**Product**
A floor-standing, six-axis arc-welding robot, complete with pedestal and MIG torch.

**Who needs it and why**
Fabrication shops weld small steel assemblies by hand on two positioners. They run and repair their own machines, and want steady seams without waiting for a service engineer.

**Performance**
- Reach 1.44 m from waist axis to wrist centre
- Payload 5 kg, centred up to 100 mm ahead of the tool face and 50 mm off its axis
- Work lies on tables about 800 mm above the floor
- Waist travel at least 300° in all; a 180° swing between stations in 2 s or less
- Each wrist axis at least 250°/s
- Returns to a taught point within 0.1 mm, approached from the same side

**Size and mass**
- Stands on a floor area of at most 700 x 700 mm
- At most 400 kg, everything included

**Interfaces**
- Tool face to ISO 9409-1-40-4-M6
- Torch body 40 mm and torch hose 28 mm in diameter
- Existing control cabinet: 230 V servo outputs, 24 V for brakes, RS-422 for position
- Twelve user signals and air at 8 bar, available on the upper arm

**Environment and duty**
- Two shifts a day, amid spatter and grinding dust

**Safety and upkeep**
- Holds still when power fails, and can be moved by hand to free a person
- Still knows its position after the cabinet has been off
- The shop's own fitters can change any motor without dismantling the arm
- Bearings, seals and similar wear parts come from ordinary dealers

**Business**
- 1,200 a year
- A middle-priced product: cost matters, but so do years of repairable service
- Processes and suppliers are open

The designer's answer:

**Where the weight sits**

The payload is small beside the arm that carries it. The load's centre lies 185 mm beyond the wrist centre and 50 mm off the tool's axis, so 5 kg gives the bend axis 5 x 9.81 x 0.192 = 9.4 Nm. The shoulder is the hard axis, and every kilogram at the elbow or beyond counts there.

I divide the reach into a 150 mm shoulder offset, a 600 mm lower arm and a forearm 720 mm long and 120 mm above the elbow. With the lower arm 70° forward that gives 150 + 564 + 730 = 1,444 mm.

The elbow's motor could sit at the elbow. It weighs 6.6 kg, which would add 6.6 x 9.81 x 0.56 = 36 Nm at the shoulder before counting its gears and case. So both large drives stay in the frame. The left one turns the lower arm, and the right one turns a 200 mm crank whose rod moves the upper arm as a parallelogram. The price is a limit on the angle between the two arms. At peak torque the rod carries 1,100 / 0.2 = 5.5 kN when square, but 17 kN at 71° from square, where buffers stop the folded arm. Its 31.75 x 3.18 mm tube has 285 mm² of section, so that is 60 MPa.

The three wrist motors go behind the elbow, where their 8 kg offsets the forearm. Two of them in the wrist would add 5.3 x 9.81 x 0.72 = 37 Nm at the elbow.

My mass budget, to be confirmed on the scales, puts about 44 kg at the elbow and 17 kg in the lower arm. At 70° the shoulder must hold about 290 Nm. A counterweight 300 mm behind it would weigh some 105 kg and take the machine past 400 kg. Two tension springs do the job instead. With 52 coils of 6.5 mm wire, each pulls about 980 N at 70°. On a 170 mm lever the pair gives 330 Nm, which leaves the motor almost free for acceleration.

**One gear train, three times**

A bought precision reducer is compact, but a worn one is changed whole. These customers repair things, so I choose spur gears in oil, running in taper roller bearings from any dealer. Two stages, 14 to 160 and 12 to 106 teeth, give 101 to 1. A 4.8 Nm motor becomes 440 Nm after losses, with 1,100 Nm at peak. At 2,000 rpm the joint turns at 119°/s.

The three axes share layshaft, first wheel and bearings, and all the output wheels start as one forging. At peak the last mesh carries 1,100 / 0.106 = 10.4 kN on a 26 mm face, so that pair is case-hardened 16MnCr5 with ground flanks. Layshafts are picked to suit each housing's measured centres, and the motors slide on their pads, for 0.02 mm of play in each mesh.

- **Shoulder:** eight M8 screws at 20 kN press a diamond-coated shim with friction 0.5. On a 25 mm radius that holds 2,000 Nm, against 1,100.
- **Elbow:** payload, wrist and tube, less the motors behind, need about 75 Nm, against 440.
- **Waist:** I estimate 50 kg·m² at full stretch. The peak torque brings that to full speed in about 0.1 s.

The waist wheel is bolted to the base and the frame walks round it, carrying its motor. With shoulder and elbow both at their peaks, I allow 2,400 Nm of tilting. Ten M10 screws at 40 kN keep the wheel's edge seated up to 4,300 Nm.

**A slim wrist driven from behind**

Two shafts, one inside the other, run through the forearm tube. The inner one is 7.9 mm thick over a span of about 740 mm, and would whirl near 1,750 rpm. At the motor's 3,000 rpm that rules out direct drive. The toothed belts, 18 to 80 teeth, therefore come first and keep the shaft below 700 rpm. Spur and bevel pairs in the wrist complete 48.5 to 1. The roll axis has two spur stages, 56 to 1.

After losses the rated torques are 38 Nm at roll, 30 at bend and 8 at turn. The payload asks for 9.4, 9.4 and 2.5 Nm. The cabinet must limit the current of the last two motors to what the small wrist gears bear.

**Castings low and light**

At 1,200 a year, patterns for sand casting pay, and cores give closed oil rooms that a weldment would need many seams for. Base, frame and gear covers are grey iron: stiff, and low enough for their weight to do no harm. Lower arm, elbow housing, belt housing, wrist fork and tilt body are A356 in T6. Most cast walls get 1.5° of draft, and most large machined faces 3 mm of stock. The forearm is a steel tube, 108 mm across, ground where its two thin ball bearings sit.

The pedestal is six laser-cut plates, welded: two of 15.88 mm and a box of 4.76 mm wall. It is 470 mm high, which puts the shoulder at 945 mm. The rear pair of floor anchors stands 510 mm from the opposite edge, so each sees about 2.4 kN at the full tilting moment.

**Cables through a turning waist**

A loop outside the waist would catch on fixtures over 340° of travel. A trunk straight through the middle would take all that turning as twist. I lead it down the hollow waist shaft in a guide tube that turns with the frame, then lay it under the base as a flat spiral of about 2.35 turns. The waist winds it to 2.8 turns or opens it to 1.9, so the trunk mainly bends. A PET sheet lets it slide.

From the frame the harness climbs inside the lower arm to the elbow. The torch hose stays outside, in a saddle on a mast, with 4 mm of play to slide.

A board behind the connector plate reads the six resolvers, and a battery keeps it counting turns when the cabinet is off. Bought parts include motors with brakes, bearings, seals, belts, bevel gears, and the torch with its insulated collision release.

**Building and mending it**

The base stands on an open stand. The frame arrives with waist wheel and layshaft already in mesh, and is screwed down from below. Then come lower arm and crank, their gears from each side, the finished upper arm, the rod and the springs. The harness goes in before the base is closed, and the robot is lifted onto its pedestal whole.

Each motor comes off with four screws. The side cases have drain plugs, because oil stands above those motors' shafts. Two covered windows show the wrist belts.

**Check against the brief**

- Reach: met, 1,444 mm.
- Payload: the motors hold it, by the static torques above. Whether the small wrist gears bear it isn't shown: their tooth stresses at the peaks, 60 Nm at bend and 16 at turn, must be worked out before release.
- Table height: met, but narrowly. At full reach, with the nozzle vertical, its tip is about 830 mm above the floor, so a seam right on the table must lie slightly closer in.
- Waist travel: met, 340°.
- Swing: met on paper, 180 / 119 + 0.1 = 1.6 s.
- Wrist speed: met for each axis alone, 280°/s. Bending also turns the last axis, so when both run against each other the cabinet must slow them.
- Repeatability: to be tested. Position is measured only at the motors. When the waist reverses, gear play moves the wrist centre by 0.31 mm, so seams should be taught from one side.
- Floor area: met, the foot is 620 x 600 mm. The base's tail overhangs it by 62 mm, above the pedestal.
- Mass: met, 340 kg by estimate.
- Interfaces: met. The tool face has four M6 on a 40 mm circle round a 25 mm recess. The clamp takes the 40 mm torch, and the saddle the 28 mm hose. Sockets at the base take 230 V, 24 V and RS-422, and a box on the upper arm offers twelve signals and air at 8 bar, whose inlet is rated for 10 bar. The bought torch, holder and collision release weigh 2.1 kg of the 5.
- Holding and hand release: provided for, also in a power cut. Brake torque and the force to move the arm are to be tested. One button for all six brakes would let the whole arm go at once, and a key switch in the cabinet would be dead in a power cut. So each robot is to come with a release box, not yet in the model, which hangs on its charger just outside the arm's reach. It has a fused 24 V pack of 2 Ah, six buttons, and a 3 m lead whose plug takes the place of the cabinet's once the cabinet is switched off. Each brake has its own return wire to that socket, and each button closes one, so that one axis can be freed while the others hold. A brake draws 0.6 A, which the pack can give for about three hours. A freed axis may still sink or spring up, so somebody must support the arm first.
- Position after power-off: provided for, but not proven. How long the 300 mAh battery lasts has to be reckoned from the board's mean current, and then tested.
- Spatter and two-shift life: to be tested. The springs are uncovered, and need a guard that is still to be drawn. The shaft seals are type A, without a dust lip; against grinding dust the outer ones must become type AS. The life of spring loops, gears, bearings and belts has yet to be calculated, and the spiral's life is unproven. To replace that harness, the robot must be lifted off its pedestal.
- Motor change: met, but the brake leaves with the motor, so the arm must be propped, and the axis is zeroed again afterwards. A spare large motor has to come with our pinion already pressed in. A prop from below isn't enough at 70°, where the springs outpull the weight by 330 - 290 = 40 Nm. The manual therefore has the lower arm set 30° forward first: there the weight gives 290 x 0.5 / 0.94 = 154 Nm and the springs, at 387 N each on a 111 mm lever, only 86 Nm, so a prop under the forearm holds. An arm stuck farther out must be strapped down as well.
- Dealer parts: met for bearings, seals and belts. Ground gears remain our own spares. So do the balancing springs, their sheaves, the harness, its glide sheet and the guide tube's bush, which wear too: that stays open until dealers' parts replace them or the buyer agrees.
- Cost: not costed. Flank grinding goes to an outside firm and will weigh on it.

design.py (build123d, millimetres) builds the pieces and their assembly, and ends with product, the parts list, where each made piece names the folder of its shop programs. Its other words: bodies: what moves as one, the first standing still; joins: how the copies of a body hold; joints: a tree, each at 0 in the pose drawn; loops: pins that close a linkage; couples: gears, screws, belts and cables; springs: their two ends; cables: drawn only; order: each copy with the way it comes from, and how far; show: about six seconds of the product at work; stands: false if it is held, hung or bolted down; mounted: what a wall, door or bench holds; yearly: how many are made in a year; spec: the ratings, loads, sizes and flows of such a product; turn: leaves its place by turning; drives: what moves each axis; tools: tool points with their payload; harnesses: wires and cables with their ends, holds and runs, cut to length. Part 1 of 5:

FILE: design.py
"""Six-axis arc-welding robot, 1.44 m reach and 5 kg payload, on its pedestal, with MIG torch and hose mast.

In the frames of the links x points forward, y to the robot's left and z up.
"""
import math
from functools import cache

from build123d import *


def polar(radius, angle, about=(0, 0)):
    return about[0] + radius * math.cos(math.radians(angle)), about[1] + radius * math.sin(math.radians(angle))


def ring_of(count, radius, first=0, about=(0, 0)):
    return [polar(radius, first + 360 * k / count, about) for k in range(count)]


def both_sides(*points):
    return [(x, side * y) for x, y in points for side in (1, -1)]


def four_corners(x, y, about=(0, 0)):
    return [(about[0] + a * x, about[1] + b * y) for a, b in ((1, 1), (-1, 1), (-1, -1), (1, -1))]


# ---------------------------------------------------------------- axes and pose
SHOULDER_X, SHOULDER_Z = 150, 475
LOWER_ARM, ELBOW_RISE, FOREARM, WRIST, CRANK = 600, 120, 720, 85, 200
POSE = {"waist": -5, "shoulder": -38, "elbow": -4, "roll": 35, "bend": 48, "turn": -44}
LIMITS = {"waist": (-170, 170), "shoulder": (-70, 70), "elbow": (-65, 70), "roll": (-150, 150), "bend": (-115, 115), "turn": (-300, 300)}

# ---------------------------------------------------------------- shop practice
DRAFT, STOCK = 1.5, 3  # castings: degrees, and machining stock
PRESS, SMALL_PRESS, SLIP, LEAD_IN = 0.03, 0.02, 0.04, 0.5  # on a shaft's diameter (small: up to 10); chamfer at seats and shaft ends
K5, M5_FIT, K6, K7, N7 = 0.006, 0.01, 0.012, -0.008, -0.02  # sizes aimed at in the bearings' fits: shafts under, of and over 10, steel housings, aluminium housings
G5 = -0.008  # a shaft that slides in its bearing
SPIGOT, SHIM = 0.12, 0.5  # play of a large spigot; the shim rings that set preloads and bevel meshes are picked about this size
PITCH = {3: 0.5, 4: 0.7, 5: 0.8, 6: 1, 8: 1.25, 10: 1.5, 12: 1.5, 16: 2, 20: 1.5, 35: 1.5}  # M12, M20 and M35 are fine threads
CLEAR = {3: 3.4, 4: 4.5, 5: 5.5, 6: 6.6, 8: 9, 10: 11, 16: 18}
COUNTERBORE = {3: 6.3, 4: 7.8, 5: 9.3, 6: 10.8}
CAP_HEAD = {3: (5.5, 2.5), 4: (7, 3), 5: (8.5, 4), 6: (10, 5), 8: (13, 6), 10: (16, 8)}  # ISO 4762: head, key
HEX_HEAD, BUTTON_KEY = {8: (13, 5.3), 10: (16, 6.4), 16: (24, 10)}, {4: 2.5, 5: 3, 8: 5}  # ISO 4017: flats, height; ISO 7380: key
NUTS = {5: (8, 4.7), 12: (17, 4), 20: (24, 4)}  # flats, height: ISO 4032, and two panel nuts
WASHERS = {4: (9, 4.3, 0.8), 5: (10, 5.3, 1), 16: (30, 17, 3)}  # ISO 7089: outside, bore, thickness
# Cap screws are of class 12.9. All screws but the earth stud are set in thread-locker, which also seals those that reach the oil.
COVER_DOWEL_DEPTH, DOWEL_SLOT = 9, 1  # in a cover, the second dowel has a slot that is so much longer than wide
EDGE_BREAK = 0.3  # of the cut edges that lie open to the hand
CENTRE = [(0, 0)]
# A turned piece is (outside, inside). Each is the z where it starts, then steps (diameter, up to z); a third number ends a cone.

# ---------------------------------------------------------------- bought bearings and seals: bore, outside, width
BALL_BEARINGS = {"607": (7, 19, 6), "608": (8, 22, 7), "687": (7, 14, 5), "6000": (10, 26, 8), "6002": (15, 32, 9), "6800": (10, 19, 5),
                 "6902": (15, 28, 7), "61820": (100, 125, 13), "61821": (105, 130, 13)}
TAPER_BEARINGS = {"30203": (17, 40, 13.25), "32004": (20, 42, 15), "32913": (65, 90, 17), "32914": (70, 100, 20)}
# Widths of cone and cup; the rollers' diameter, number and lean.
TAPER_INSIDES = {"30203": (12, 11, 5.4, 14, 11.054), "32004": (15, 12, 5, 16, 12), "32913": (17, 14, 5.8, 30, 12.3), "32914": (20, 16, 7, 28, 11)}
SEALS = {"70x90": (70, 90, 10), "65x80": (65, 80, 8), "105x125": (105, 125, 10), "15x26": (15, 26, 7), "20x30": (20, 30, 7)}
NEEDLE_BEARING, ROD_BEARING, ROD_BEARING_RING, ROD_BEARING_BALL = (12, 19, 12), (25, 42, 20), 16, 35.5  # NK 12/12, and GE 25 to ISO 12240-1

# ---------------------------------------------------------------- gears: module, teeth, profile shift, and what is taken off each tooth
# Spur teeth are hobbed with stock, hardened, and then ground on their finished seats by an outside firm, to ISO 1328 grade 4: they run out by 0.015 at most.
# Each housing's centres are measured, and its pinions are picked from thickness classes 0.005 apart to give MESH_PLAY; the large motors slide to it.
MESH_PLAY, FLANK_STOCK, GEAR_GRADE = 0.02, 0.1, 4
MATCHED = MESH_PLAY / 2
OUTPUT_TEETH, LAYSHAFT_TEETH = (2, 106, -0.4, MATCHED), (2, 12, 0.4, MATCHED)
FIRST_WHEEL_TEETH, MOTOR_TEETH = (1, 160, -0.3, MATCHED), (1, 14, 0.3, MATCHED)
ROLL_TEETH, ROLL_SHAFT_TEETH = (1, 156, -0.3, MATCHED), (1, 14, 0.3, MATCHED)
ROLL_FIRST_TEETH, ROLL_MOTOR_TEETH = (0.8, 70, -0.3, MATCHED), (0.8, 14, 0.3, MATCHED)
WRIST_WHEEL_TEETH, WRIST_PINION_TEETH = (0.8, 48, 0, MATCHED), (0.8, 22, 0, MATCHED)
BEVEL_WHEEL_TEETH, BEVEL_PINION_TEETH, MITRE_TEETH = (1, 75, -0.35, MATCHED), (1, 15, 0.35, MATCHED), (1.5, 18, 0, MATCHED)
BELT_PITCH, BELT_WIDTH, BELT_CENTRES, BIG_PULLEY, SMALL_PULLEY, PULLEY_WIDTH = 3, 9, 60.05, 80, 18, 13  # HTD 282-3M
SHAFT_FLAT, SET_SCREW_ANGLES = 3.5, (0, 90)  # motor pulleys and the pinion's coupling each have two M4 set screws on two flats
PULLEY_HUB = (16, 12, 18.5)  # of a motor pulley: diameter, from, to
PULLEY_SCREW_Z = sum(PULLEY_HUB[1:]) / 2
BUSH_FLANGE, BUSH_SCREWS, BUSH_RECESS = (36, 7, 9.5), ring_of(4, 14, 45), 6.5  # four screws draw a slit taper bush into each big pulley
PULLEY_BORES = {"bend": 15, "turn": 7}


def centres(a, b):
    return a[0] * (a[1] + b[1]) / 2


def tip(gear):
    return gear[0] * (gear[1] + 2 + 2 * gear[2])


# ---------------------------------------------------------------- pedestal
PEDESTAL_HEIGHT, PEDESTAL_X = 470, -18
PEDESTAL_PLATE, PEDESTAL_BOX, PEDESTAL_WALL = (620, 600, 15.88), (500, 450), 4.76
PEDESTAL_CLEAR = PEDESTAL_HEIGHT - 2 * PEDESTAL_PLATE[2]
PEDESTAL_VENT, ANCHORS = 360, four_corners(200, 265)
PEDESTAL_TOOLING = four_corners(150, 140), 8  # places and diameter of the holes that hold top and foot while their edges are broken

# ---------------------------------------------------------------- base
BASE_R, BASE_RIM, BASE_CROWN, BASE_WALL = 225, 85, 106, 8
BASE_HUB_R, BASE_HUB_UNDER, WAIST_Z = 60, 92, 122  # the waist wheel stands at WAIST_Z
BASE_RIBS, BASE_RIB_UNDER, BASE_RIB_HEEL = (0, 60, 120, 240, 300), 38, 90  # inside the heel the ribs rise at 45 degrees, over the guide arm
FEET, FOOT_R, FOOT_HEIGHT, FOOT_SEAT = [(245, 0), *both_sides((-190, 200))], 24, 26, 34
TAIL_PLAN = [(-80, 191, 20), (-390, 158, 24), (-390, -158, 24), (-80, -191, 20)]
TAIL_END, TAIL_LOW, TAIL_TOP, TAIL_STEP, TAIL_SWEEP = -390, 40, 205, 98, 247
SLOPE = Plane((TAIL_END, 0, TAIL_LOW), x_dir=(0, -1, 0), z_dir=(-1, 0, 1))  # y runs up the tail's 45 degree face
PANEL, PANEL_MIDDLE, PANEL_OPENING, GASKET = (276, 166, 4.76), (0, 97), (236, 122), 1.5
PANEL_SCREWS = four_corners(129, 72, PANEL_MIDDLE) + [(0, PANEL_MIDDLE[1] + side * 75) for side in (1, -1)]
STOP_RADIUS, STOP_SEAT, STOP_UNDER, STOP_BOSS_R, STOP_LUG_R, STOP_LUG_Z = 200, 96, 36, 18, 20, 24
STOP_STUD = (20, 40)  # diameter and depth of the stop pin's socket
STOP_PIN = ((-STOP_STUD[1], (STOP_STUD[0] + PRESS, 72)), None)
BASE_CLIP, BASE_CLIP_ANGLE, BASE_CLIP_Z = (-195, 55), 125, 44
EARTH_STUD, EARTH_COLLAR = (-212, 124), 4
BASE_BOSSES, BASE_BOSS_R = [BASE_CLIP, EARTH_STUD], 12
BASE_MARK, WAIST_POINTER = (0, -118), (-18, 124)
FLOOR_PLAN = [(0, 0, BASE_R - 6), (-126, 194, -12), (TAIL_END + 24, 136, 20), (TAIL_END + 24, -136, 20), (-126, -194, -12)]  # of the bottom cover
FLOOR_REBATE, COVER_SHEET = 5, 1.52
FLOOR_SCREWS = both_sides(*[polar(BASE_R - 16, angle) for angle in (25, 70, 108)], (-240, 159), (TAIL_END + 14, 90))

# ---------------------------------------------------------------- the harness's guide through the waist
GUIDE_TUBE, GUIDE_FOOT, GUIDE_SEAT, GUIDE_PASSAGE, GUIDE_BUSH_Z = (28.575, 1.6), 68, 28.8, 31, 102
GUIDE_SCREW_ANGLES, GUIDE_SCREW_HOLE = (158, 202), 5.1
GUIDE_ARM, GUIDE_ARM_Z, GUIDE_ARM_REACH, GUIDE_CLIP = (22, 4.76), (40, 80), 72, 49  # width, thickness; underside, top; radii of its end and of the clip's screw
GUIDE_CLIP_ANGLE = -8  # the clip points along the spiral
GLIDE_SHEET = (198, 1.5)  # radius, thickness
SPIRAL_RADII, SPIRAL_START, SPIRAL_TURNS, SPIRAL_Z = (158, 64), 125, 2, 18  # clockwise from that angle to the front, and so many turns more

# ---------------------------------------------------------------- on the connector plate
POWER_SOCKET_AT, POWER_CUTOUT = (-88, 97), (36, 66)  # cut-out and screws of a size 10B bulkhead housing
POWER_SCREWS, PANEL_SOCKET_DEPTH = four_corners(16, 41.5), 14
SIGNAL_SOCKET_AT, USER_SOCKET_AT, AIR_INLET_AT, BATTERY_CLIP_AT = (-22, 62), (-22, 100), (-50, 80), (-28, 121)
BATTERY, BONDING_STUD_AT = (16, 52), (-50, 108)
BOARD, BOARD_AT, BOARD_SCREWS, BOARD_SPACER = (104, 90, 1.6), (60, 102), four_corners(47, 40), 10

# ---------------------------------------------------------------- gearbox of axes 1, 2 and 3
# z runs from the output shaft's end toward the motor, x from the output toward the layshaft.
LAYSHAFT_AT = (centres(OUTPUT_TEETH, LAYSHAFT_TEETH), 0)
WAIST_MOTOR_ANGLE = -70
SIDE_MOTOR_AT, WAIST_MOTOR_AT = (polar(centres(FIRST_WHEEL_TEETH, MOTOR_TEETH), a, LAYSHAFT_AT) for a in (0, WAIST_MOTOR_ANGLE))
GEAR_LINE, OUTPUT_Y, PILOT = 45, 58, 3  # the side gear trains slope down and back
Z_BOSS, Z_SEAL, Z_BEARING, Z_LAY_SEAT, Z_BACK, Z_FLOOR = 7, 8, 20, 27, 30, 40
Z_LAY_BOSS = Z_LAY_SEAT - 9  # the closed end of the layshaft's boss
Z_RIM, Z_FIRST_HUB, Z_FIRST_RIM = (44, 70), 72, (74, 86)
Z_JOINT, Z_CEILING, Z_OUTER_BEARING, Z_LID, Z_MOTOR = 92, 102, 105, 110, 112
Z_SMALL_CAP, Z_HUB_CAP, Z_CAP_BOLT, Z_CAP_TOP = 122, 132, 139, 146
Z_HUB_CUP, Z_LAY_CUP = Z_OUTER_BEARING + TAPER_BEARINGS["32913"][2], Z_JOINT + TAPER_BEARINGS["30203"][2]  # backs of the outer cups
Z_WAIST_FLANGE, Z_WAIST_JOINT = 59, 72
LAYSHAFT_WELL = 28  # its radius in the waist cover
CASE_R, CASE_ROUND, CASE_RIM, CASE_BOSS_R, HUB_BOSS_R, SMALL_BOSS_R, BOLT_BOSS_R = 145, 24, 13, 73, 76, 32, 8
SIDE_CASE = [(0, 0, CASE_R), (*LAYSHAFT_AT, 115), (*SIDE_MOTOR_AT, 77), (*LAYSHAFT_AT, 115)]
SIDE_ROOM = [(0, 0, CASE_R - CASE_RIM), (*LAYSHAFT_AT, 102), (*SIDE_MOTOR_AT, 60), (*LAYSHAFT_AT, 102)]
LID_ROOM = [(0, 0, 114), (*LAYSHAFT_AT, 85), (*SIDE_MOTOR_AT, 44), (*LAYSHAFT_AT, 85)]
WAIST_CASE = [(0, 0, CASE_R), (*WAIST_MOTOR_AT, 71), (*LAYSHAFT_AT, 115)]
WAIST_ROOM = [(0, 0, 114), (*WAIST_MOTOR_AT, 44), (*LAYSHAFT_AT, 87)]
CASE_BOLTS = [polar(126, a) for a in (90, 135, 180, 225, 270)]
SIDE_DOWEL_ANGLES = 157.5, 202.5
SIDE_BOLTS, SIDE_DOWELS = CASE_BOLTS + both_sides((79, 105), (160, 87)) + [(268, 0)], [polar(127, angle) for angle in SIDE_DOWEL_ANGLES]
WAIST_BOLTS, WAIST_DOWELS = CASE_BOLTS + [(79, 105), (160, 87), (213, -42), (186, -127), (85, -132)], [polar(129, 157.5), (208, 48)]
OUTPUT_HOLES, OUTPUT_BORE, DOWEL_DEPTH = ring_of(10, 25), 34, 11
OUTPUT_PINS, OUTPUT_PIN_DEPTH = OUTPUT_HOLES[::5], 14  # two spring pins clock the link
FRICTION_SHIM = 0.2  # between wheel and link; with eight screws at 20 kN it holds 2000 N m
OUTPUT_SCREWS = [at for at in OUTPUT_HOLES if at not in OUTPUT_PINS]
# Ten M10 at 40 kN draw the waist wheel down on the base. Its edge lifts at 4300 N m, where shoulder and elbow at their peaks give 2400.
WAIST_SCREWS, WAIST_THREAD, WAIST_SCREW_SEAT = ring_of(10, 27, 18), 25, (72, BASE_HUB_UNDER + 2)  # seat: diameter, level
HUB_CAP_BOLTS, SMALL_CAP_SCREWS = ring_of(3, 65, 60), ring_of(3, 26, 60)
OIL_PLUGS, WAIST_FILL, WAIST_DRAINS = both_sides((-36, 88)), (150, 62), both_sides((30, 88))
SUMP_PLUGS, Z_SUMP_PLUG = both_sides((203, 64)), Z_LID - 2  # on either side of the robot, the lower one drains the case
BOLT_POCKETS = (90, 135, 180, 225, 270, 75, -75, 64, -64, 0)  # the way each of SIDE_BOLTS' pockets opens to the rim
LAY_SEAT = TAPER_BEARINGS["30203"][1] + K7
OUTPUT_WHEEL = ((0, (70 + K6, Z_FLOOR), (78, Z_RIM[0]), (tip(OUTPUT_TEETH), Z_RIM[1]), (70, Z_OUTER_BEARING), (65 + K6, Z_HUB_CAP)), (0, (OUTPUT_BORE, Z_HUB_CAP)))
OUTPUT_WEB, OUTPUT_WEB_SPAN = 10, (47, 92)  # as forged
LAYSHAFT = ((Z_LAY_SEAT + 1, (17 + K6, Z_LAY_SEAT + 13.25), (tip(LAYSHAFT_TEETH), Z_FIRST_HUB), (20 + PRESS, Z_JOINT - 0.5), (17 + K6, Z_JOINT + 12.5)), None)
FIRST_WHEEL = ((Z_FIRST_HUB, (40, Z_FIRST_RIM[0]), (tip(FIRST_WHEEL_TEETH), Z_FIRST_RIM[1]), (40, Z_JOINT - 2), (28, Z_JOINT)), (Z_FIRST_HUB, (20, Z_JOINT)))
LIGHTENING_HOLES = ring_of(8, 48)
LAYSHAFT_KEY = (6, 14, 20, 82)  # DIN 6885: width, length, shaft, z of its middle
MOTOR_PINION = ((-39, (tip(MOTOR_TEETH), -24), (10 + SMALL_PRESS, -6)), None)  # z from the motor's flange
CAP_OUTSIDE, CAP_INSIDE = (Z_HUB_CUP + SHIM, (90 - SPIGOT, Z_HUB_CAP)), (Z_HUB_CUP + SHIM, (80, Z_HUB_CAP - 1))
HUB_CAP = ((*CAP_OUTSIDE, (148, Z_CAP_TOP - 3), (148, Z_CAP_TOP, 142)), (*CAP_INSIDE, (70, Z_CAP_TOP - 4), (0, Z_CAP_TOP)))
Z_GUIDE_SCREW, Z_GUIDE_TOP, GUIDE_COLLAR, GROMMET_HEAD = 143, 148, 46, 8  # two set screws in the waist cap's collar enter holes in the guide tube
WAIST_CAP = ((*CAP_OUTSIDE, (148, Z_CAP_BOLT), (GUIDE_COLLAR, Z_GUIDE_TOP)), (*CAP_INSIDE, (70, Z_HUB_CAP + 2), (GUIDE_SEAT, Z_GUIDE_TOP)))
SMALL_CAP = ((Z_LAY_CUP + SHIM, (LAY_SEAT - SLIP, Z_SMALL_CAP), (62, Z_SMALL_CAP + 8)), (Z_LAY_CUP + SHIM, (32, Z_LID), (0, Z_SMALL_CAP + 6), (38, Z_SMALL_CAP + 8)))

# ---------------------------------------------------------------- frame
SIDE_PLANES = {side: Plane((SHOULDER_X, side * OUTPUT_Y, SHOULDER_Z), x_dir=(-math.cos(math.radians(GEAR_LINE)), 0, -math.sin(math.radians(GEAR_LINE))),
                           z_dir=(0, side, 0)) for side in (1, -1)}
WAIST_PLANE = Plane((0, 0, WAIST_Z), x_dir=(-1, 0, 0), z_dir=(0, 0, 1))
NECK_FOOT = (210, [(4, 4, 137), (-20, 84, 56), (-20, -84, 56), (4, -4, 137)])
NECK_HEAD = (365, [(185, 104, 42), (-8, 104, 42), (-8, -104, 42), (185, -104, 42)])
NECK_FLOOR = 240
FEED_RIB = [(-60, 0, 15), (-120, 0, 15)]  # under the deck: the waist's hub draws metal through it from the gate as it freezes
SPRING_RISE, SPRING_Y, EAR_R, EAR_INSIDE = 170, 113, 17, 134
CARRIER_SCREWS, CARRIER = ring_of(6, 62, 30), ((0, (144, 7), (106, 8), (100 + K6, 21)), (0, (86, 21)))
Z_CARRIER_SEAT, BONDED_SEAL = Z_FLOOR - 6, (10, 6.7, 1)  # the carrier's screws pass the oil wall, and each head lies on a bonded seal
ARM_LUG_Z, ARM_LUG_R, BUFFER, BUFFER_ANGLE = 98, 16, (25, 20), 88
STOP_BUSH = (15, 10.2, 15)  # the steel sleeve of the shoulder's rubber stops: outside, bore, length
FRAME_CLIP, FRAME_CLIP_ANGLE, WAIST_CLIP, CLIP_POST = (-12, 379), 35, (90, 46), 40
LIFTING_LUG, LIFTING_LUG_BEND, LIFTING_LUG_LEGS, LIFTING_SLOT = (42, 4.76), 22, (44, 58), (32, 22)
LIFTING_LUG_HOLE, BEND_RADIUS, BEND_K = -26, 8, 0.43

# ---------------------------------------------------------------- servo motors: z from the flange outward
MAIN_MOTOR = dict(square=106, corner=68, screws=four_corners(42, 42), screw=8, flange=10, pilot=(80, 8), shaft=(20, 24), rotor=58, body=120, length=152, sockets=((80, 13), (80, -16)), box=0)
WAIST_MOTOR = dict(MAIN_MOTOR, body=145, length=177, box=45)
WRIST_MOTOR = dict(square=66, corner=42, screws=four_corners(25, 25), screw=5, flange=8, pilot=(40, 3), shaft=(8 - 0.01, 36), rotor=34, body=160, length=197, sockets=((-13, 0), (16, 0)))
MOTOR_SIZES = {"waist": WAIST_MOTOR, "main": MAIN_MOTOR, "wrist": WRIST_MOTOR}
MOTOR_SOCKETS = (21.5, 15.4)  # for an M17 power plug and an M12 resolver plug
MOTOR_SEAL_Z = SEALS["20x30"][2] - MAIN_MOTOR["pilot"][1]  # a lip seal, flush in a large motor's pilot, keeps the gear oil from its winding and brake
MOTOR_BORE, O_RING, O_RING_GROOVE = 81, (85, 2), 1.55  # a large motor slides 0.5 each way on its pad, over an O-ring in its flange
SUPPRESSOR = (20.8, 4, 16)  # across each brake's coil, under the motor's cover: radius of its place, diameter, length
WRIST_MOTOR_BARREL, END_SHIELD, TIE_RODS = 58, 16, four_corners(30.5, 15)

# ---------------------------------------------------------------- lower arm, crank, rod and springs
ARM_HALF, ARM_WALL, ARM_ROUND, ARM_HUB_R, ARM_FRONT, ARM_BACK = 56, 8, 11, 95, 66, 36
ARM_SIDE = [(0, 0, ARM_HUB_R), (ARM_FRONT + 30, 82, -30), (ARM_FRONT - 60, 490, 60), (0, LOWER_ARM, ARM_BACK), (-ARM_BACK - 60, 123, -60)]
ARM_MOUTH = [(0, 0, 8), (-20, 135, 8), (-130, 135, 8), (-130, -130, 8), (105, -130, 8)]  # the hub is open below and behind
CRANK_SLOT_TOP, ARM_TOP_FACE, ARM_TOP_INSIDE = 224, 57, 36
ARM_TOOLING_HOLES = [(0, ARM_LUG_Z), (17, LOWER_ARM - 33), (-17, LOWER_ARM - 33)]
ARM_WINDOW, ARM_WINDOW_Z, ARM_NECK_Z, ARM_LEDGE = (66, 72), 556, 505, (62, 508, 6)
HUB_PAD, HUB_PAD_ANGLE = (14, 54, 44), 15
HUB_RIB_R, HUB_RIB_ENDS, HUB_RIB_Y = 80.5, (20, 90), 80
GREASE_SHIELD = 0.3  # a sheet ring closes each elbow bearing
ARM_HATCH, ARM_COVER, ARM_COVER_Z = (56, 212), (86, 246, COVER_SHEET), 362
ARM_REAR = Plane((-ARM_BACK - 1, 0, ARM_COVER_Z), x_dir=(0, -1, 0), z_dir=(-1, 0, 0))
ARM_COVER_SCREWS, ARM_CLIPS, ARM_CLIP_DEPTH = four_corners(36, 112) + [(36, 0), (-36, 0)], [(-14, -88), (10, 70)], 60
ARM_CLIP_BOSS_R = 11
ARM_BUFFERS = [(34, 52), (-34, 52)]  # they meet the lever's spacers when the arm is stretched 68 degrees from square
CRANK_Y, CRANK_HUB_R, CRANK_END_R = (19, 41), 40, 25
ROD_D, ROD_WALL, ROD_EYE_R, ROD_EYE_WIDTH, ROD_EYE_FOOT, ROD_SOCKET = 31.75, 3.18, 25, 36, 52, 8
ROD_EYE = [(0, 0, ROD_EYE_R), (14, ROD_EYE_FOOT - 6, 6), (-14, ROD_EYE_FOOT - 6, 6)]
PIN_D, PIN_THREAD, HEAVY_WASHER = 15, 16, (23, 8.4, 4)
ROD_PIN_D, ROD_BOSS_R, ROD_WASHER = ROD_BEARING[0], 19, (34, 11, 3)
CRANK_PIN = ((-4, (30, 0), (ROD_PIN_D - 0.02, 50)), None)
LEVER_PIN = ((-4, (30, 0), (ROD_PIN_D - 0.02, 147)), None)
SPRING_PIN = ((-3.3, (24, -0.3), (PIN_D + K6, 43.5)), None)  # before its zinc: a light press fit, as the ear is grey iron
SPINDLE_SPAN = 24  # between the spindle's bearings; its two sleeves are faced as a pair
SPACERS = {"Crank spacer": (30, 25.2, 9), "Lever spacer": (30, 25.2, 47), "Spring spacer": (21, 15.2, 13.5), "Spindle inner sleeve": (19, 15.1, SPINDLE_SPAN),
           "Spindle outer sleeve": (32 - 2 * SLIP, 27, SPINDLE_SPAN), "Abutment ring": (113, 105.1, 6),
           "Guide bush": (OUTPUT_BORE + 0.08, 29, 19)}  # outside, bore, length
SPRING_D, SPRING_WIRE, SPRING_COILS, SPRING_FREE = 46, 6.5, 52, 424
SHEAVE_WIDTH, SHEAVE_ROOT, SHEAVE_GROOVE = 14, 25, 8  # the springs' loops lie in greased sheaves
SHEAVE = ((-SHEAVE_WIDTH / 2, (30, SHEAVE_WIDTH / 2)), (-SHEAVE_WIDTH / 2, (PIN_D + 0.1, SHEAVE_WIDTH / 2)))
SPRING_OVERHANG = (SHEAVE_ROOT + SPRING_WIRE) / 2

# ---------------------------------------------------------------- elbow housing and the drives behind it
REAR = Plane((0, 0, ELBOW_RISE), x_dir=(0, -1, 0), z_dir=(-1, 0, 0))  # on the forearm's axis, as seen from behind; z runs backward
BARREL_R, BARREL_ROOM_R, COLLAR_R, COLLAR = 70, 59, 76, (130, 160)
CHEEK_Y, CHEEK_FACE, LEVER_FACE = (59, 75), 78, 74
LEVER_PAD_R, LEVER_INSIDE = 17.5, ROD_BEARING[2] / 2 + SPACERS["Lever spacer"][2] + SHIM  # back-faced pads; shims fill the rod end's stack up to them
CHEEK = [(0, 0, 42), (124, 112, 12), (-50, 112, 12), (-50, 10, 12)]
LEVER = [(-CRANK - 14, 0, 24), (-135, -15, 45), (-22, -35, 25), (-22, -14, 16), (-130, 62, -60)]
CHEEK_BEAD, LEVER_RIB = [(42, -5, 5), (128, 108, 5)], [(-52, -22, 5), (-165, -22, 5)]
HEAD_RIB = [(-56, -4, 5), (-56, 68, 5)]
SADDLE_Z, ELBOW_BUFFERS, ELBOW_BUFFER = 47, both_sides((70, 42)), (25, 15)  # they meet the lower arm when the arm is folded 71 degrees from square
EQUIPMENT_BOSSES, EQUIPMENT_FACE, EQUIPMENT_PAD = (130, 8), 80, (40, 56, 14)
HEAD = [(0, 8, 100), (60, 15, 70)]
HEAD_NOSE, HEAD_FRONT, HEAD_FLOOR, HEAD_JOINT = 12, 46, 44, 70
HEAD_SCREWS, HEAD_DOWELS = [(40, -78), (-40, -78), (-82, 44), (30, 92), (108, 45)], [(70, 66), (-90, 14)]
HEAD_SCREW_SEATS = {13: HEAD_SCREWS[:2], 10: HEAD_SCREWS[2:]}  # the first two open to the rim
HEAD_PLUG_X, HEAD_PLUG_Z = -18, 216
BELT_FLOOR, BELT_FLANGE, BELT_TOP, MOTOR_PLATE = 80, 88, 110, 7.94
ROLL_SHAFT_AT = (centres(ROLL_TEETH, ROLL_SHAFT_TEETH), 0)
WRIST_MOTORS_AT = {"roll": polar(centres(ROLL_FIRST_TEETH, ROLL_MOTOR_TEETH), 217, ROLL_SHAFT_AT), "turn": polar(BELT_CENTRES, 115), "bend": polar(BELT_CENTRES, 201)}
MOTOR_SEAT = 43  # a wrist motor slides 0.75 each way under its screws: to tension its belt, or to line up with the roll pinion's bearing
ROLL_BOSS_R, ROLL_BOSS_TOP, ROLL_PLUGS = 18.5, 86, [(56, 54), (0, -75)]  # boss of the roll pinion's bearing and seal; filler and drain
BELT_BOX = [(*at, 42) for at in WRIST_MOTORS_AT.values()]
BELT_LEVELS, MOTOR_PLATE_SCREWS = {"bend": 81, "turn": 96}, [(-73, 29.5), (40, 43), (0, -56)]
BELT_SIDE = Plane(Rot(0, 0, 158) * Pos(84.5, 0, BELT_FLANGE + 1) * Plane.YZ.location)  # the wall between the belt motors; y runs from the windows' sill
BELT_WINDOWS, BELT_COVER, BELT_COVER_SCREWS = [(10, 40), (-40, -10)], (102, 20), [(46, 10.5), (-46, 10.5)]  # the belts are hooked on and tested there
REAR_BEARING, FRONT_BEARING, TUBE_REAR, TUBE_FRONT, TUBE_D, TUBE_WALL = -43, 140, -48, 595, 107.95, 4.76
PLUG_D, PLUG_DEPTH, PLUG_PIN_DEPTH, PLUG_SCREWS = 100, 17, 10, ring_of(4, 43, 45)
TUBE_SHOULDER, TUBE_RELIEF = FRONT_BEARING + 13 + SPACERS["Abutment ring"][2], (104.8, REAR_BEARING + 27, FRONT_BEARING)  # relieved between its journals
# The front plug is pressed in. The rear one lies under a bearing, so it is bonded with play and leaves the journal its size.
TUBE = ((TUBE_REAR, (105 + K6, TUBE_SHOULDER), (TUBE_D, TUBE_FRONT)),
        (TUBE_REAR, (PLUG_D + 0.1, TUBE_REAR + PLUG_DEPTH), (TUBE_D - 2 * TUBE_WALL, TUBE_FRONT - PLUG_DEPTH), (PLUG_D, TUBE_FRONT)))
WRIST_RECESS = PLUG_D - 1  # the fork goes on the front plug's pilot without play, which centres the bend pinion
TUBE_PLUG = ((-PLUG_DEPTH, (PLUG_D + 0.05, 0), (WRIST_RECESS + K6, PILOT)), (-PLUG_DEPTH, (70, -7), (24, PILOT - 7), (28 + K7, PILOT)))
ZERO_MARK, ZERO_MARK_X = ((0, (22, 8), (22, 12, 16)), (0, (5.5, 5), (9.5, 12))), 215
ELBOW_PIN_SCREWS = ring_of(4, 21, 45)
ELBOW_PIN = ((42, (20 + K6, ARM_TOP_FACE + GREASE_SHIELD + SHIM), (26 - SLIP, CHEEK_FACE), (56, CHEEK_FACE + 8), (26, SPRING_Y - 7.5, 22), (PIN_D, SPRING_Y + 7.5)), None)
# The roll wheel is centred by the tube's own journal and bottoms on the plug. A shim before its lip sets the two bearings' preload.
ROLL_LIP, ROLL_FLOOR, ROLL_SEAL, ROLL_FACE = SHIM - REAR_BEARING, PILOT - TUBE_REAR, 53, 58
ROLL_WHEEL = ((ROLL_LIP, (112, 46), (tip(ROLL_TEETH), ROLL_FACE), (36, 60)), (ROLL_LIP, (105, ROLL_FLOOR), (24, ROLL_SEAL), (26, 60)))
ROLL_SHAFT = ((37.5, (8 + K5, HEAD_FLOOR), (11, 45), (tip(ROLL_SHAFT_TEETH), 60), (10 + SMALL_PRESS, 69.5), (8 + K5, 76.5)), None)
ROLL_FIRST_WHEEL = ((60, (tip(ROLL_FIRST_TEETH), 68), (12.5, HEAD_JOINT)), (60, (10, HEAD_JOINT)))
ROLL_PINION = ((-58.5, (tip(ROLL_MOTOR_TEETH), -49), (8 + SMALL_PRESS, -37)), None)  # z from the motor's flange
COUPLING_SWELL, OUTER_SHAFT_SWELL = 0.012, 0.02  # a pinion's shank swells the journal round it, which is ground so much under its fit
PINION_COUPLING, COUPLING_SCREW_Z = ((-49, (15 + G5 - COUPLING_SWELL, -16)), (-49, (8, -16))), -23
OUTER_SHAFT, OUTER_SHAFT_ENDS, OUTER_SHAFT_JOURNALS, PINION_SEAT = (15.875, 2.1), (-94, 600), (-44, 591), 18
OUTER_SHAFT_FITS = (15 + K6, 15 + K6 - OUTER_SHAFT_SWELL)  # rear, front; the front bearing slides on, and is tight once the pinion is in
INNER_SHAFT, INNER_SHAFT_ENDS, INNER_SHAFT_JOURNALS = 7.938, (-116, 630), (-96, 612)

# ---------------------------------------------------------------- wrist: x from the wrist centre
WRIST_R, WRIST_HALF, WRIST_BORE, WRIST_BACK, WRIST_FLANGE_R = 50, 52, 80, TUBE_FRONT + PILOT - FOREARM, 55
WRIST_NECK, WRIST_SCREW_SEAT, WRIST_NOTCH_END, WRIST_POCKET = -112, -108, -62, -95
SEAT_SLOT, SEAT_FLOOR = 11.113, 24.5
SEAT_SLOTS = [[(WRIST_SCREW_SEAT + SEAT_SLOT / 2, side * y) for y in (62, 25)] for side in (1, -1)]  # under the heads of the wrist's screws
DRUM_R, DRUM_HALF, DRUM_BORE, NOSE_R, NOSE_END, FORK_GAP = 49, 19.5, 31, 19.4, 71, 20
NOSE_COLLAR = (21, 61)  # radius, from
PINION_GROOVE, SEAL_GROOVE, X_RING = (35.5, 7.938, 1), (42.7, 3.175, 1.8), (82.22, 2.62)  # in the drum's faces: radius, width, depth; its seals
WRIST_LAY_Y = centres(WRIST_WHEEL_TEETH, WRIST_PINION_TEETH)
WRIST_REAR = Plane((0, 0, 0), x_dir=(0, -1, 0), z_dir=(-1, 0, 0))
WRIST_LAYS, POCKET_R, NEEDLES_X = [(WRIST_LAY_Y, 0), (-WRIST_LAY_Y, 0)], 21, -63.5
KEEPER_SCREWS, GREASE_NIPPLES = both_sides((0, 14.5)), [(1, -74, 51.5), (-1, -74, 51.5), (-1, -117, 54.5)]  # nipples: side, x, level of the top
DRUM_SCREWS, WRIST_COVER_SCREWS = [polar(20, a) for a in (72, 144, 216, 288)], ring_of(4, 45, 45)
DRUM_PIN = [polar(20, 180)]  # through the bend wheel and the tilt hub into the tilt body
BEND_WHEEL_SEAT, BEND_WHEEL_BORE, BEVEL_BACK, BEVEL_FACE, BEVEL_HUB, PINION_SHANK, PINION_HEAD = 34, 25, 17, 10, 23, 82, 16.6
BEND_PINION = ((-136, (12 + PRESS, -120), (12.8, -118.5), (tip(WRIST_PINION_TEETH), -110)), (-136, (8.6, -110)))
TURN_PINION = ((-108, (tip(WRIST_PINION_TEETH), -97.5), (9.4, WRIST_POCKET)), (-108, (7 - 0.015, WRIST_POCKET)))
WRIST_WHEEL, WRIST_WHEEL_X = ((-10, (tip(WRIST_WHEEL_TEETH), -3), (18, 10)), (-10, (10, 10))), -108
WRIST_LAYSHAFT = ((-118, (10 + M5_FIT, -87), (13, -85), (18, NEEDLES_X - 1)), (-118, (0, -PINION_SHANK), (NEEDLE_BEARING[0] - PRESS, NEEDLES_X - 1)))
HUB_FOOT = DRUM_HALF - PILOT
TILT_HUB = ((HUB_FOOT, (DRUM_BORE - SLIP, DRUM_HALF), (50, BEND_WHEEL_SEAT), (BEND_WHEEL_BORE + G5, 44), (18, 48), (15 + K6, 55)),
            (HUB_FOOT, (19 + K7, 22.5), (15, 24), (0, 55)))
MITRE_FRONT, MITRE_BACK, END_WASHER, SPINDLE_THREAD = 10, 21, (12, 4.3, 1), (4, 12)
# A shim between the idler's collar and its bearing sets its mitre. Its far end floats in the 6800; the near end is tapped for a draw bolt.
IDLER_SEAT, IDLER_THREAD, WRIST_KEY = 23.5, (6, 10), (5, 14, 15, 39)
IDLER_HUB = ((HUB_FOOT, (DRUM_BORE - SLIP, DRUM_HALF), (50, IDLER_SEAT + 7)), (HUB_FOOT, (24, IDLER_SEAT), (28 + K7, IDLER_SEAT + 7)))
IDLER_SHAFT = ((-22.5, (10 + G5, MITRE_FRONT - 1), (10 + M5_FIT, MITRE_BACK), (19, IDLER_SEAT - SHIM), (15 + K6, 55)), None)
WRIST_COVER = ((47, (WRIST_BORE - SLIP, WRIST_HALF), (2 * WRIST_R, 55), (2 * WRIST_R, 57, 97), (97, 58, 92), (92, 61, 44), (36, 63)),
               (47, (28 + N7, 55 + SHIM), (24, 63)))
SPINDLE_BEARINGS = (MITRE_BACK, MITRE_BACK + 9 + SPINDLE_SPAN)
# A ring nut in the nose clamps the spindle's outer rings on a shim, which sets its mitre; an end screw clamps mitre and inner rings.
SPINDLE_SHOULDER, NOSE_THREAD, NUT_SLOT = SPINDLE_BEARINGS[1] + 9, 35, (3.969, 2.5)  # slots for a hook spanner
SPINDLE_NUT = ((SPINDLE_SHOULDER, (31.6, SPINDLE_SHOULDER + 2.5), (NOSE_THREAD, 74.5)), (SPINDLE_SHOULDER, (28, SPINDLE_SHOULDER + 2), (20.6, 74.5)))
FLANGE_SCREWS, FLANGE_DOWEL = ring_of(4, 20, 45), (20, 0)  # ISO 9409-1-40-4-M6
TOOL_FLANGE = ((MITRE_FRONT + 0.5, (10 + M5_FIT, MITRE_BACK + 0.5), (15 + K6, SPINDLE_SHOULDER), (20, 75), (50, WRIST)), (MITRE_FRONT + 0.5, (0, WRIST - 6), (25, WRIST)))

# ---------------------------------------------------------------- torch, mast and user's box
SENSOR_SCREWS, HOLDER_SCREWS = ring_of(4, 29), both_sides((6, 12))
ADAPTER, SENSOR = ((-4, (25 - SLIP, 0), (68, 4), (76, 16)), None), (72, 16, 62)  # sensor: diameter, from, to
TORCH_REAR, TORCH_SLOPE, TORCH_BODY, TORCH_BEND, TORCH_NECK, TORCH_NOZZLE = (60, 125), 33, (40, 168), 25, (16, 48), (23, 92)
TORCH_CLAMP = (90, 150)
HOSE_D, HOSE_Y, HOSE_WAY = 28, 75, [(90, 446, -8), (-170, 428, 3), (-424, 518, 42), (-603, 793, 66), (-690, 1130, 82)]  # x, z and degrees of rise
HOSE_PLAY = 4  # in the saddle's bore: as the wrist turns, the hose slides through it and draws on the slack behind
MAST_AT, MAST_LEAN, MAST_LENGTH, MAST_PLATE, BOX_PLATE = (202, 158), 25, 296, 7.94, 4.76
MAST = ((0, (25, 105), (25, 125, 16), (16, MAST_LENGTH)), None)
MAST_TAB, MAST_REACH, MAST_THREAD = 42, 25, 20
SADDLE, SADDLE_RISE = (-16, 160), 26
USER_BOX, USER_BOX_AT, USER_BOX_LID = (56, 62, 120), (198, 94), 12
USER_BOX_REAR = Plane((-USER_BOX[0] / 2, 0, 0), x_dir=(0, 0, 1), z_dir=(-1, 0, 0))
USER_PORTS, USER_PORT_LENGTH = {"signals": ((18, -34), 15.4), "air": ((18, -12), 6.1)}, 10
USER_BOX_SCREWS = [(USER_BOX_AT[0], USER_BOX_AT[1] + z) for z in (45, -45)]
BUNDLES = {"trunk": 20, "main": 12, "arm": 16, "user": 12}
CLIP_BAND, CLIP_LINER = (12, 0.8), 1.5
P_CLIPS = {12: (13.5, 5.93, 289), 16: (14.5, 7, 294), 20: (17, 8, 298)}  # from the loop to the screw; the liner's straight and its degrees of wrap
BOX_CLIP, LEVER_CLIP = (24, 80), (-150, -7)

# ---------------------------------------------------------------- zero marks: at each axis two drilled dots stand side by side at zero
MARK_D, MARK_DEPTH = 2.5, 0.6
AT_SHOULDER_MARK, AT_ELBOW_MARK = Rot(0, 55, 0), Rot(0, 150, 0)  # from upright, about the axis
MARKS = {"Base": [Pos(-WAIST_POINTER[0], -130.5, 115) * Plane.XZ.location], "Waist cover": [Pos(*WAIST_POINTER, 14) * Plane.ZX.location * Pos(0, 0, 5.8)],
         "Frame": [Pos(SHOULDER_X, HUB_RIB_Y + 2.5, SHOULDER_Z) * AT_SHOULDER_MARK * Pos(0, 0, CASE_BOSS_R + 0.4)],
         "Lower arm": [AT_SHOULDER_MARK * Pos(0, HUB_RIB_Y - 4.5, HUB_RIB_R + 3.3), Pos(0, 0, LOWER_ARM) * AT_ELBOW_MARK * Pos(0, ARM_HALF, 46) * Plane.ZX.location],
         "Elbow housing": [AT_ELBOW_MARK * Pos(0, CHEEK_Y[0] + 4, 41.9), Pos(COLLAR[1] - 4, 0, ELBOW_RISE + COLLAR_R)],
         "Forearm tube": [Pos(0, 0, COLLAR[1] + 5) * Plane.ZY.offset(TUBE_D / 2).location], "Wrist fork": [Pos(0, FORK_GAP + 4, WRIST_R)],
         "Tilt body": [Pos(0, DRUM_HALF - 4, DRUM_R - 0.4), Pos(NOSE_END - 4, 0, NOSE_COLLAR[0])], "Tool flange": [Pos(0, 0, WRIST - 6) * Plane.ZY.offset(25).location]}


# ================================================================ shapes that many pieces share
LEFT, RIGHT = Plane((0, 0, 0), (1, 0, 0), (0, 1, 0)), Plane.XZ  # z points to the robot's left, or right; on RIGHT, y is up
FACING = {1: LEFT, -1: RIGHT}


def corners(points):
    """The circles (x, y, r) that round the corners of an anticlockwise polygon; r is negative in a hollow corner."""
    circles = []
    for before, (x, y, r), after in zip(points[-1:] + points[:-1], points, points[1:] + points[:1]):
        a, b = (Vector(p[0] - x, p[1] - y).normalized() for p in (before, after))
        centre = Vector(x, y) + (a + b).normalized() * r / math.sin(math.acos(a.dot(b)) / 2)
        circles.append((centre.X, centre.Y, math.copysign(r, b.cross(a).Z)))
    return circles


def oblong(width, height, radius, about=(0, 0)):
    return [(*at, radius) for at in four_corners(width / 2 - radius, height / 2 - radius, about)]


def crowned(width, height, radius):
    """An oblong whose sides have draft, both ways from the middle."""
    x, y = width / 2 - radius, height / 2 - radius
    return [(side * (x - abs(k) * y * math.tan(math.radians(2 * DRAFT))), side * k * y, radius) for side in (1, -1) for k in (-1, 0, 1)]


def outline(circles, grow=0, z=0):
    """A closed line of arcs and tangents, anticlockwise round the circles, as a belt would lie."""
    circles = [(x, y, r + grow) for x, y, r in circles]
    if len(circles) == 1:
        return Wire.make_circle(circles[0][2], Plane((*circles[0][:2], z)))
    pairs = list(zip(circles, circles[1:] + circles[:1]))
    normals = [math.degrees(math.atan2(b[1] - a[1], b[0] - a[0]) - math.acos((a[2] - b[2]) / math.dist(a[:2], b[:2]))) for a, b in pairs]
    edges = []
    for k, (a, b) in enumerate(pairs):
        sweep = (normals[k] - normals[k - 1]) % 360 - (360 if a[2] < 0 else 0)
        arc = [(*polar(a[2], normals[k - 1] + sweep * share, a), z) for share in (0, 0.5, 1)]
        edges += [Edge.make_three_point_arc(*arc), Edge.make_line(arc[2], (*polar(b[2], normals[k], b), z))]
    return Wire(edges)


def prism(circles, z0, z1, plane=Plane.XY, grow=0):
    return plane.location * Solid.extrude(Face(outline(circles, grow, z0)), (0, 0, z1 - z0))


def slab(circles, z0, z1, plane=Plane.XY, edge=0, grow=0, draft=DRAFT):
    """A cast body: full size at z0, drafted toward z1, where its edge is rounded."""
    narrow = grow - abs(z1 - z0) * math.tan(math.radians(draft))
    solid = Solid.make_loft([outline(circles, grow, z0), outline(circles, narrow, z1)], ruled=True)
    if edge:
        solid = solid.fillet(edge, [e for e in solid.edges() if abs(e.center().Z - z1) < 1e-4])
    return plane.location * solid


def spun(points, plane=Plane.XY):
    """The solid of revolution of a half section (r, z); a third number rounds that corner."""
    face = Face(Wire.make_polygon([(p[0], 0, p[1]) for p in points]))
    for r, z, radius in (p for p in points if len(p) == 3):
        face = face.fillet_2d(radius, [face.vertices().sort_by_distance((r, 0, z))[0]])
    return plane.location * Solid.revolve(face, 360, Axis.Z)


def boss(plane, points, r, z0, z1, root=3, edge=2):
    """Adds round cast bosses that rise from a face at z0 to z1, with draft, a fillet at the root and a rounded edge."""
    way, foot = math.copysign(1, z1 - z0), r + abs(z1 - z0) * math.tan(math.radians(DRAFT))
    skirt = [(foot + root + 0.2, z0 - way), (foot + root + 0.1, z0 - way * 0.05), (foot, z0, root)] if root else [(foot, z0 - way)]
    one = spun([(0, z0 - way), *skirt, (r, z1, edge) if edge else (r, z1), (0, z1)])
    add([plane.location * Pos(*at) * one for at in points])


def groove(radius, width, z0, z1, plane=Plane.XY):
    return spun([(radius - width / 2, z0), (radius + width / 2, z0), (radius + width / 2, z1), (radius - width / 2, z1)], plane)


def cut(*solids):
    add(list(solids), mode=Mode.SUBTRACT)


def bore(plane, points, d, mouth, end, lead_in=0):
    """Cuts holes from level mouth to level end of the plane."""
    way = math.copysign(1, end - mouth)
    rim = [(d / 2 + lead_in, mouth), (d / 2, mouth + way * lead_in)] if lead_in else [(d / 2, mouth)]
    one = spun([(0, mouth), *rim, (d / 2, end), (0, end)])
    cut(*[plane.location * Pos(*at) * one for at in points])


def drilled(plane, points, d, mouth, end):
    """Cuts blind holes that end in a drill's point."""
    one = spun([(0, mouth), (d / 2, mouth), (d / 2, end), (0, end + math.copysign(0.3 * d, end - mouth))])
    cut(*[plane.location * Pos(*at) * one for at in points])

def tapped(plane, points, d, mouth, end):
    """Cuts blind threads, drilled three pitches deeper."""
    drilled(plane, points, round(d - PITCH[d] + 0.01, 1), mouth, end + math.copysign(3 * PITCH[d], end - mouth))
    bore(plane, points, d, mouth, end)


def reamed(plane, points, d, mouth, end):
    """Cuts blind dowel holes, drilled 2 deeper."""
    drilled(plane, points, d - 0.2, mouth, end + math.copysign(2, end - mouth))
    bore(plane, points, d, mouth, end)


def dowel_slot(dowels, d):
    """The slot for the second of two dowels. It points at the first, so it holds the angle and leaves their distance free."""
    (x0, y0), (x1, y1) = dowels
    angle = math.degrees(math.atan2(y1 - y0, x1 - x0))
    return [(*polar(way * DOWEL_SLOT / 2, angle, dowels[1]), d / 2) for way in (1, -1)]


def dowelled(dowels, d, joint, way):
    """Cuts a cover's reamed hole and slot, from its joint face toward +z (way 1) or -z."""
    floor = joint + way * COVER_DOWEL_DEPTH
    reamed(Plane.XY, dowels[:1], d, joint, floor)
    cut(prism(dowel_slot(dowels, d), joint, floor))


def cut_marks(piece):
    for place in MARKS[piece]:
        drilled(Plane(place), CENTRE, MARK_D, 1, -MARK_DEPTH)


def half_section(piece, edge=LEAD_IN):
    """The half section (r, z) of a turned piece, anticlockwise, with its square outer corners chamfered."""
    def side(steps):
        points, z = [], steps[0]
        for step in steps[1:]:
            points += [(step[0] / 2, z), ((step[2] if len(step) == 3 else step[0]) / 2, step[1])]
            z = step[1]
        return [p for k, p in enumerate(points) if k == 0 or p != points[k - 1]]
    outside = side(piece[0])
    points = outside + (side(piece[1]) if piece[1] else [(0, outside[0][1]), (0, outside[-1][1])])[::-1]
    section = []
    for before, p, after in zip(points[-1:] + points[:-1], points, points[1:] + points[:1]):
        a, b = Vector(*before) - Vector(*p), Vector(*after) - Vector(*p)
        size = min(edge, round(0.35 * min(a.length, b.length), 1))
        if p[0] > 0 and size > 0.1 and abs(a.dot(b)) < 1e-9 and b.cross(a).Z > 0:
            section += [(p[0] + size * v.X / v.length, p[1] + size * v.Y / v.length) for v in (a, b)]
        else:
            section.append(p)
    return section


def turned(piece):
    """Adds the body of a turned piece, revolved about z."""
    revolve(Face(Wire.make_polygon([(r, 0, z) for r, z in half_section(piece)])), Axis.Z)


def gap_flank(module, teeth, shift, thinning, count=3):
    """Points (radius, degrees from the middle of a tooth gap) up an involute flank, from root to tip."""
    pitch, pressure = module * teeth / 2, math.radians(20)
    base, root, top = pitch * math.cos(pressure), pitch + module * (shift - 1.25), pitch + module * (shift + 1)
    half_gap = (module * (math.pi / 2 - 2 * shift * math.tan(pressure)) + thinning) / (2 * pitch)
    low = max(base, root)
    radii = [low + (top - low) * (k / (count - 1)) ** 1.3 for k in range(count)]
    rolled = [math.acos(base / r) for r in radii]
    points = [(r, math.degrees(half_gap + math.tan(a) - a - math.tan(pressure) + pressure)) for r, a in zip(radii, rolled)]
    return [(root, points[0][1])] + points if root < base - 0.01 else points


def cut_teeth(gear, z0, z1):
    """Gives the blank involute spur teeth between two levels; a tooth is centred on +x."""
    flank, step, edges = gap_flank(*gear), 360 / gear[1], []
    for k in range(gear[1]):
        rising, falling = ([(*polar(r, k * step + side * (step / 2 - angle)), z0) for r, angle in flank] for side in (-1, 1))
        edges += [Edge.make_line(*rising[:2])] if len(flank) > 3 else []
        edges += [Edge.make_three_point_arc(*rising[-3:]), Edge.make_line(rising[-1], falling[-1]), Edge.make_three_point_arc(*falling[:-4:-1])]
        edges += [Edge.make_line(falling[1], falling[0])] if len(flank) > 3 else []
        edges += [Edge.make_line(falling[0], (*polar(flank[0][0], (k + 0.5) * step + flank[0][1]), z0))]
    rim = flank[0][0] - 0.2
    cut(spun([(rim, z0), (tip(gear), z0), (tip(gear), z1), (rim, z1)]))
    add(Solid.extrude(Face(Wire(edges), [outline([(0, 0, rim)], 0, z0)]), (0, 0, z1 - z0)))


def key_plane(key):
    """The floor of a keyseat on the +x side of a shaft; its x runs along the shaft."""
    width, _, shaft, middle = key
    return Plane((shaft / 2 - width / 2 - 0.5, 0, middle), x_dir=(0, 0, 1), z_dir=(1, 0, 0))


def cut_keyseat(key):
    width, length = key[:2]
    cut(prism([(side * (length - width) / 2, 0, width / 2) for side in (1, -1)], 0, width, key_plane(key)))


def keyway_top(key):
    return key[2] / 2 + key[0] / 2 - 0.2


def cut_keyway(key):
    cut(Solid.make_box(keyway_top(key), key[0], 400, Plane((0, -key[0] / 2, -200))))


def block(x, y, z):
    """A box between two values on each axis."""
    return Solid.make_box(abs(x[1] - x[0]), abs(y[1] - y[0]), abs(z[1] - z[0]), Plane((min(x), min(y), min(z))))


def blank(circles, *holes):
    """A flat outline with round holes (points, diameter)."""
    return Face(outline(circles), [outline([(*at, d / 2)]) for points, d in holes for at in points])


def bend_allowance(thickness, angle):
    return math.radians(angle) * (BEND_RADIUS + BEND_K * thickness)


def flap_place(thickness, angle):
    """Where the part of a flat beyond its bend line x = 0 goes when it is folded up."""
    half = bend_allowance(thickness, angle) / 2
    return Pos(-half, 0, thickness + BEND_RADIUS) * Rot(0, -angle, 0) * Pos(-half, 0, -thickness - BEND_RADIUS)


def folded(flat, thickness, angle):
    """Adds a sheet that is folded up along x = 0."""
    half, sheet, far = bend_allowance(thickness, angle) / 2, Solid.extrude(flat, (0, 0, thickness)), (-500, 500)
    fixed, flap = (sheet & block((-500, -half), far, far)).solid(), (sheet & block((half, 500), far, far)).solid()
    add(fixed)
    revolve(fixed.faces().sort_by(Axis.X)[-1], Axis((-half, 0, thickness + BEND_RADIUS), (0, -1, 0)), angle)
    add(flap_place(thickness, angle) * flap)


def side_view(points, side):
    """Points or circles of a side view (x forward, z up) in the coordinates of the plane that faces that side."""
    return list(points) if side < 0 else [(p[0], -p[1], *p[2:]) for p in points][::-1]


# ================================================================ castings: each as cast, with its stock, then machined
def tail_body(wall):
    """The base's tail, or with a wall the room inside it."""
    body = slab(corners(TAIL_PLAN), -STOCK - bool(wall), TAIL_TOP - wall, grow=-wall)
    body = body.split(SLOPE.offset(-wall), Keep.BOTTOM).solid()
    body = body.fillet(13 - wall, [e for e in body.edges() if e.bounding_box().min.Z > 10])
    sweep = TAIL_SWEEP + wall
    return body - spun([(0, 60 - wall), (BASE_R - 40, 60 - wall), (BASE_R - 8, BASE_RIM - 4 - wall), (sweep, TAIL_STEP - wall, 10), (sweep + 6, TAIL_TOP + 9), (0, TAIL_TOP + 9)])


@cache
def base_room():
    """The hollow under the base, between its ribs, and the opening behind the connector plate."""
    inner, ceiling, (x, y, _) = BASE_R - BASE_WALL - 2, BASE_CROWN - BASE_WALL, SLOPE.from_local_coords(PANEL_MIDDLE)
    mouth = (OUTPUT_BORE / 2 + 2, BASE_HUB_UNDER), (OUTPUT_BORE / 2 - 2, BASE_HUB_UNDER + 6), (0, BASE_HUB_UNDER + 6)
    with BuildPart() as room:
        add(spun([(0, -STOCK - 1), (inner, -STOCK - 1), (inner - 3, BASE_RIM - BASE_WALL, 6), (100, ceiling), (BASE_HUB_R + 6, ceiling, 4), (BASE_HUB_R, BASE_HUB_UNDER, 4), *mouth]))
        add(tail_body(BASE_WALL))
        rib = slab([(44, 0, 6), (BASE_R + 10, 0, 6)], BASE_CROWN, BASE_RIB_UNDER, edge=3).split(Plane((BASE_RIB_HEEL, 0, BASE_RIB_UNDER), z_dir=(1, 0, 1)))
        cut(*[Rot(0, 0, angle) * rib for angle in BASE_RIBS])
        cut(*[slab([(*at, BASE_BOSS_R)], BASE_CROWN, BASE_CLIP_Z - 2) for at in BASE_BOSSES], slab([(STOP_RADIUS, 0, STOP_BOSS_R + 5)], BASE_CROWN, STOP_UNDER, edge=4))
        cut(*[slab([(*at, 13), (1.1 * at[0], 1.2 * at[1], 20)], TAIL_TOP, FLOOR_REBATE - STOCK) for at in FLOOR_SCREWS])  # bosses that run into the wall
        add(slab(oblong(PANEL_OPENING[1] * SLOPE.y_dir.X + 4, PANEL_OPENING[0] + 4, 10, (x, y)), 20, TAIL_TOP))
    return room.part


@cache
def base_skin():
    with BuildPart() as base:
        add(spun([(0, -STOCK), (BASE_R, -STOCK), (BASE_R - 2.3, BASE_RIM, 9), (100, BASE_CROWN, 60), (0, BASE_CROWN)]))
        add(tail_body(0))
        boss(Plane.XY, CENTRE, BASE_HUB_R, BASE_CROWN, WAIST_Z + PILOT + STOCK, root=8)
        for x, y in FEET:
            add(slab([(x, y, FOOT_R), (0.86 * x, 0.8 * y, FOOT_R + 8)], -STOCK, FOOT_HEIGHT + 2, edge=4))
        for side in (1, -1):  # foot rails along the tail
            add(slab([(-205, side * 183, 15), (TAIL_END + 22, side * 161, 15)], -STOCK, 16, edge=5))
        add(slab([(STOP_RADIUS, 0, STOP_BOSS_R)], BASE_RIM - 4, STOP_SEAT + 2))
        add(slab(oblong(56, 26, 6, BASE_MARK), BASE_RIM + 10, WAIST_Z, edge=3))  # pad of the waist's zero mark
    return base.part


@cache
def base_casting():
    return base_skin() - base_room()


@cache
def make_base():
    with BuildPart() as base:
        add(base_casting())
        cut(block((-500, 500), (-500, 500), (-10, 0)))
        bore(Plane.XY, CENTRE, 2 * BASE_HUB_R + 10, WAIST_Z + 10, WAIST_Z + PILOT)
        bore(Plane.XY, CENTRE, 70 + SLIP, WAIST_Z + PILOT, WAIST_Z - FRICTION_SHIM, LEAD_IN)
        bore(Plane.XY, CENTRE, OUTPUT_BORE, WAIST_Z - FRICTION_SHIM, GUIDE_BUSH_Z, LEAD_IN)
        bore(Plane.XY, CENTRE, GUIDE_PASSAGE, WAIST_Z, BASE_HUB_UNDER - 1)
        bore(Plane.XY, CENTRE, *WAIST_SCREW_SEAT, BASE_HUB_UNDER - 1)
        bore(Plane.XY, WAIST_SCREWS, CLEAR[10], WAIST_Z, BASE_HUB_UNDER - 1)
        bore(Plane.XY, FEET, FOOT_SEAT, TAIL_TOP, FOOT_HEIGHT)
        bore(Plane.XY, FEET, CLEAR[16], FOOT_HEIGHT, 0)
        bore(Plane.XY, [(STOP_RADIUS, 0)], 2 * STOP_BOSS_R + 4, STOP_SEAT + 4, STOP_SEAT)
        bore(Plane.XY, [(STOP_RADIUS, 0)], STOP_STUD[0], STOP_SEAT, STOP_SEAT - STOP_STUD[1], LEAD_IN)
        bore(Plane.XY, [(STOP_RADIUS, 0)], 8, STOP_SEAT, STOP_UNDER - 1)  # a bent pin is driven out from below
        bore(Plane.XY, BASE_BOSSES, 28, BASE_CLIP_Z - 4, BASE_CLIP_Z)
        tapped(Plane.XY, BASE_BOSSES, 5, BASE_CLIP_Z, BASE_CLIP_Z + 10)
        bore(SLOPE, PANEL_SCREWS, 5, 0, -BASE_WALL - 1)
        cut(prism(FLOOR_PLAN, 0, FLOOR_REBATE))
        tapped(Plane.XY, FLOOR_SCREWS, 5, FLOOR_REBATE, FLOOR_REBATE + 12)
        cut_marks("Base")
    return base.part
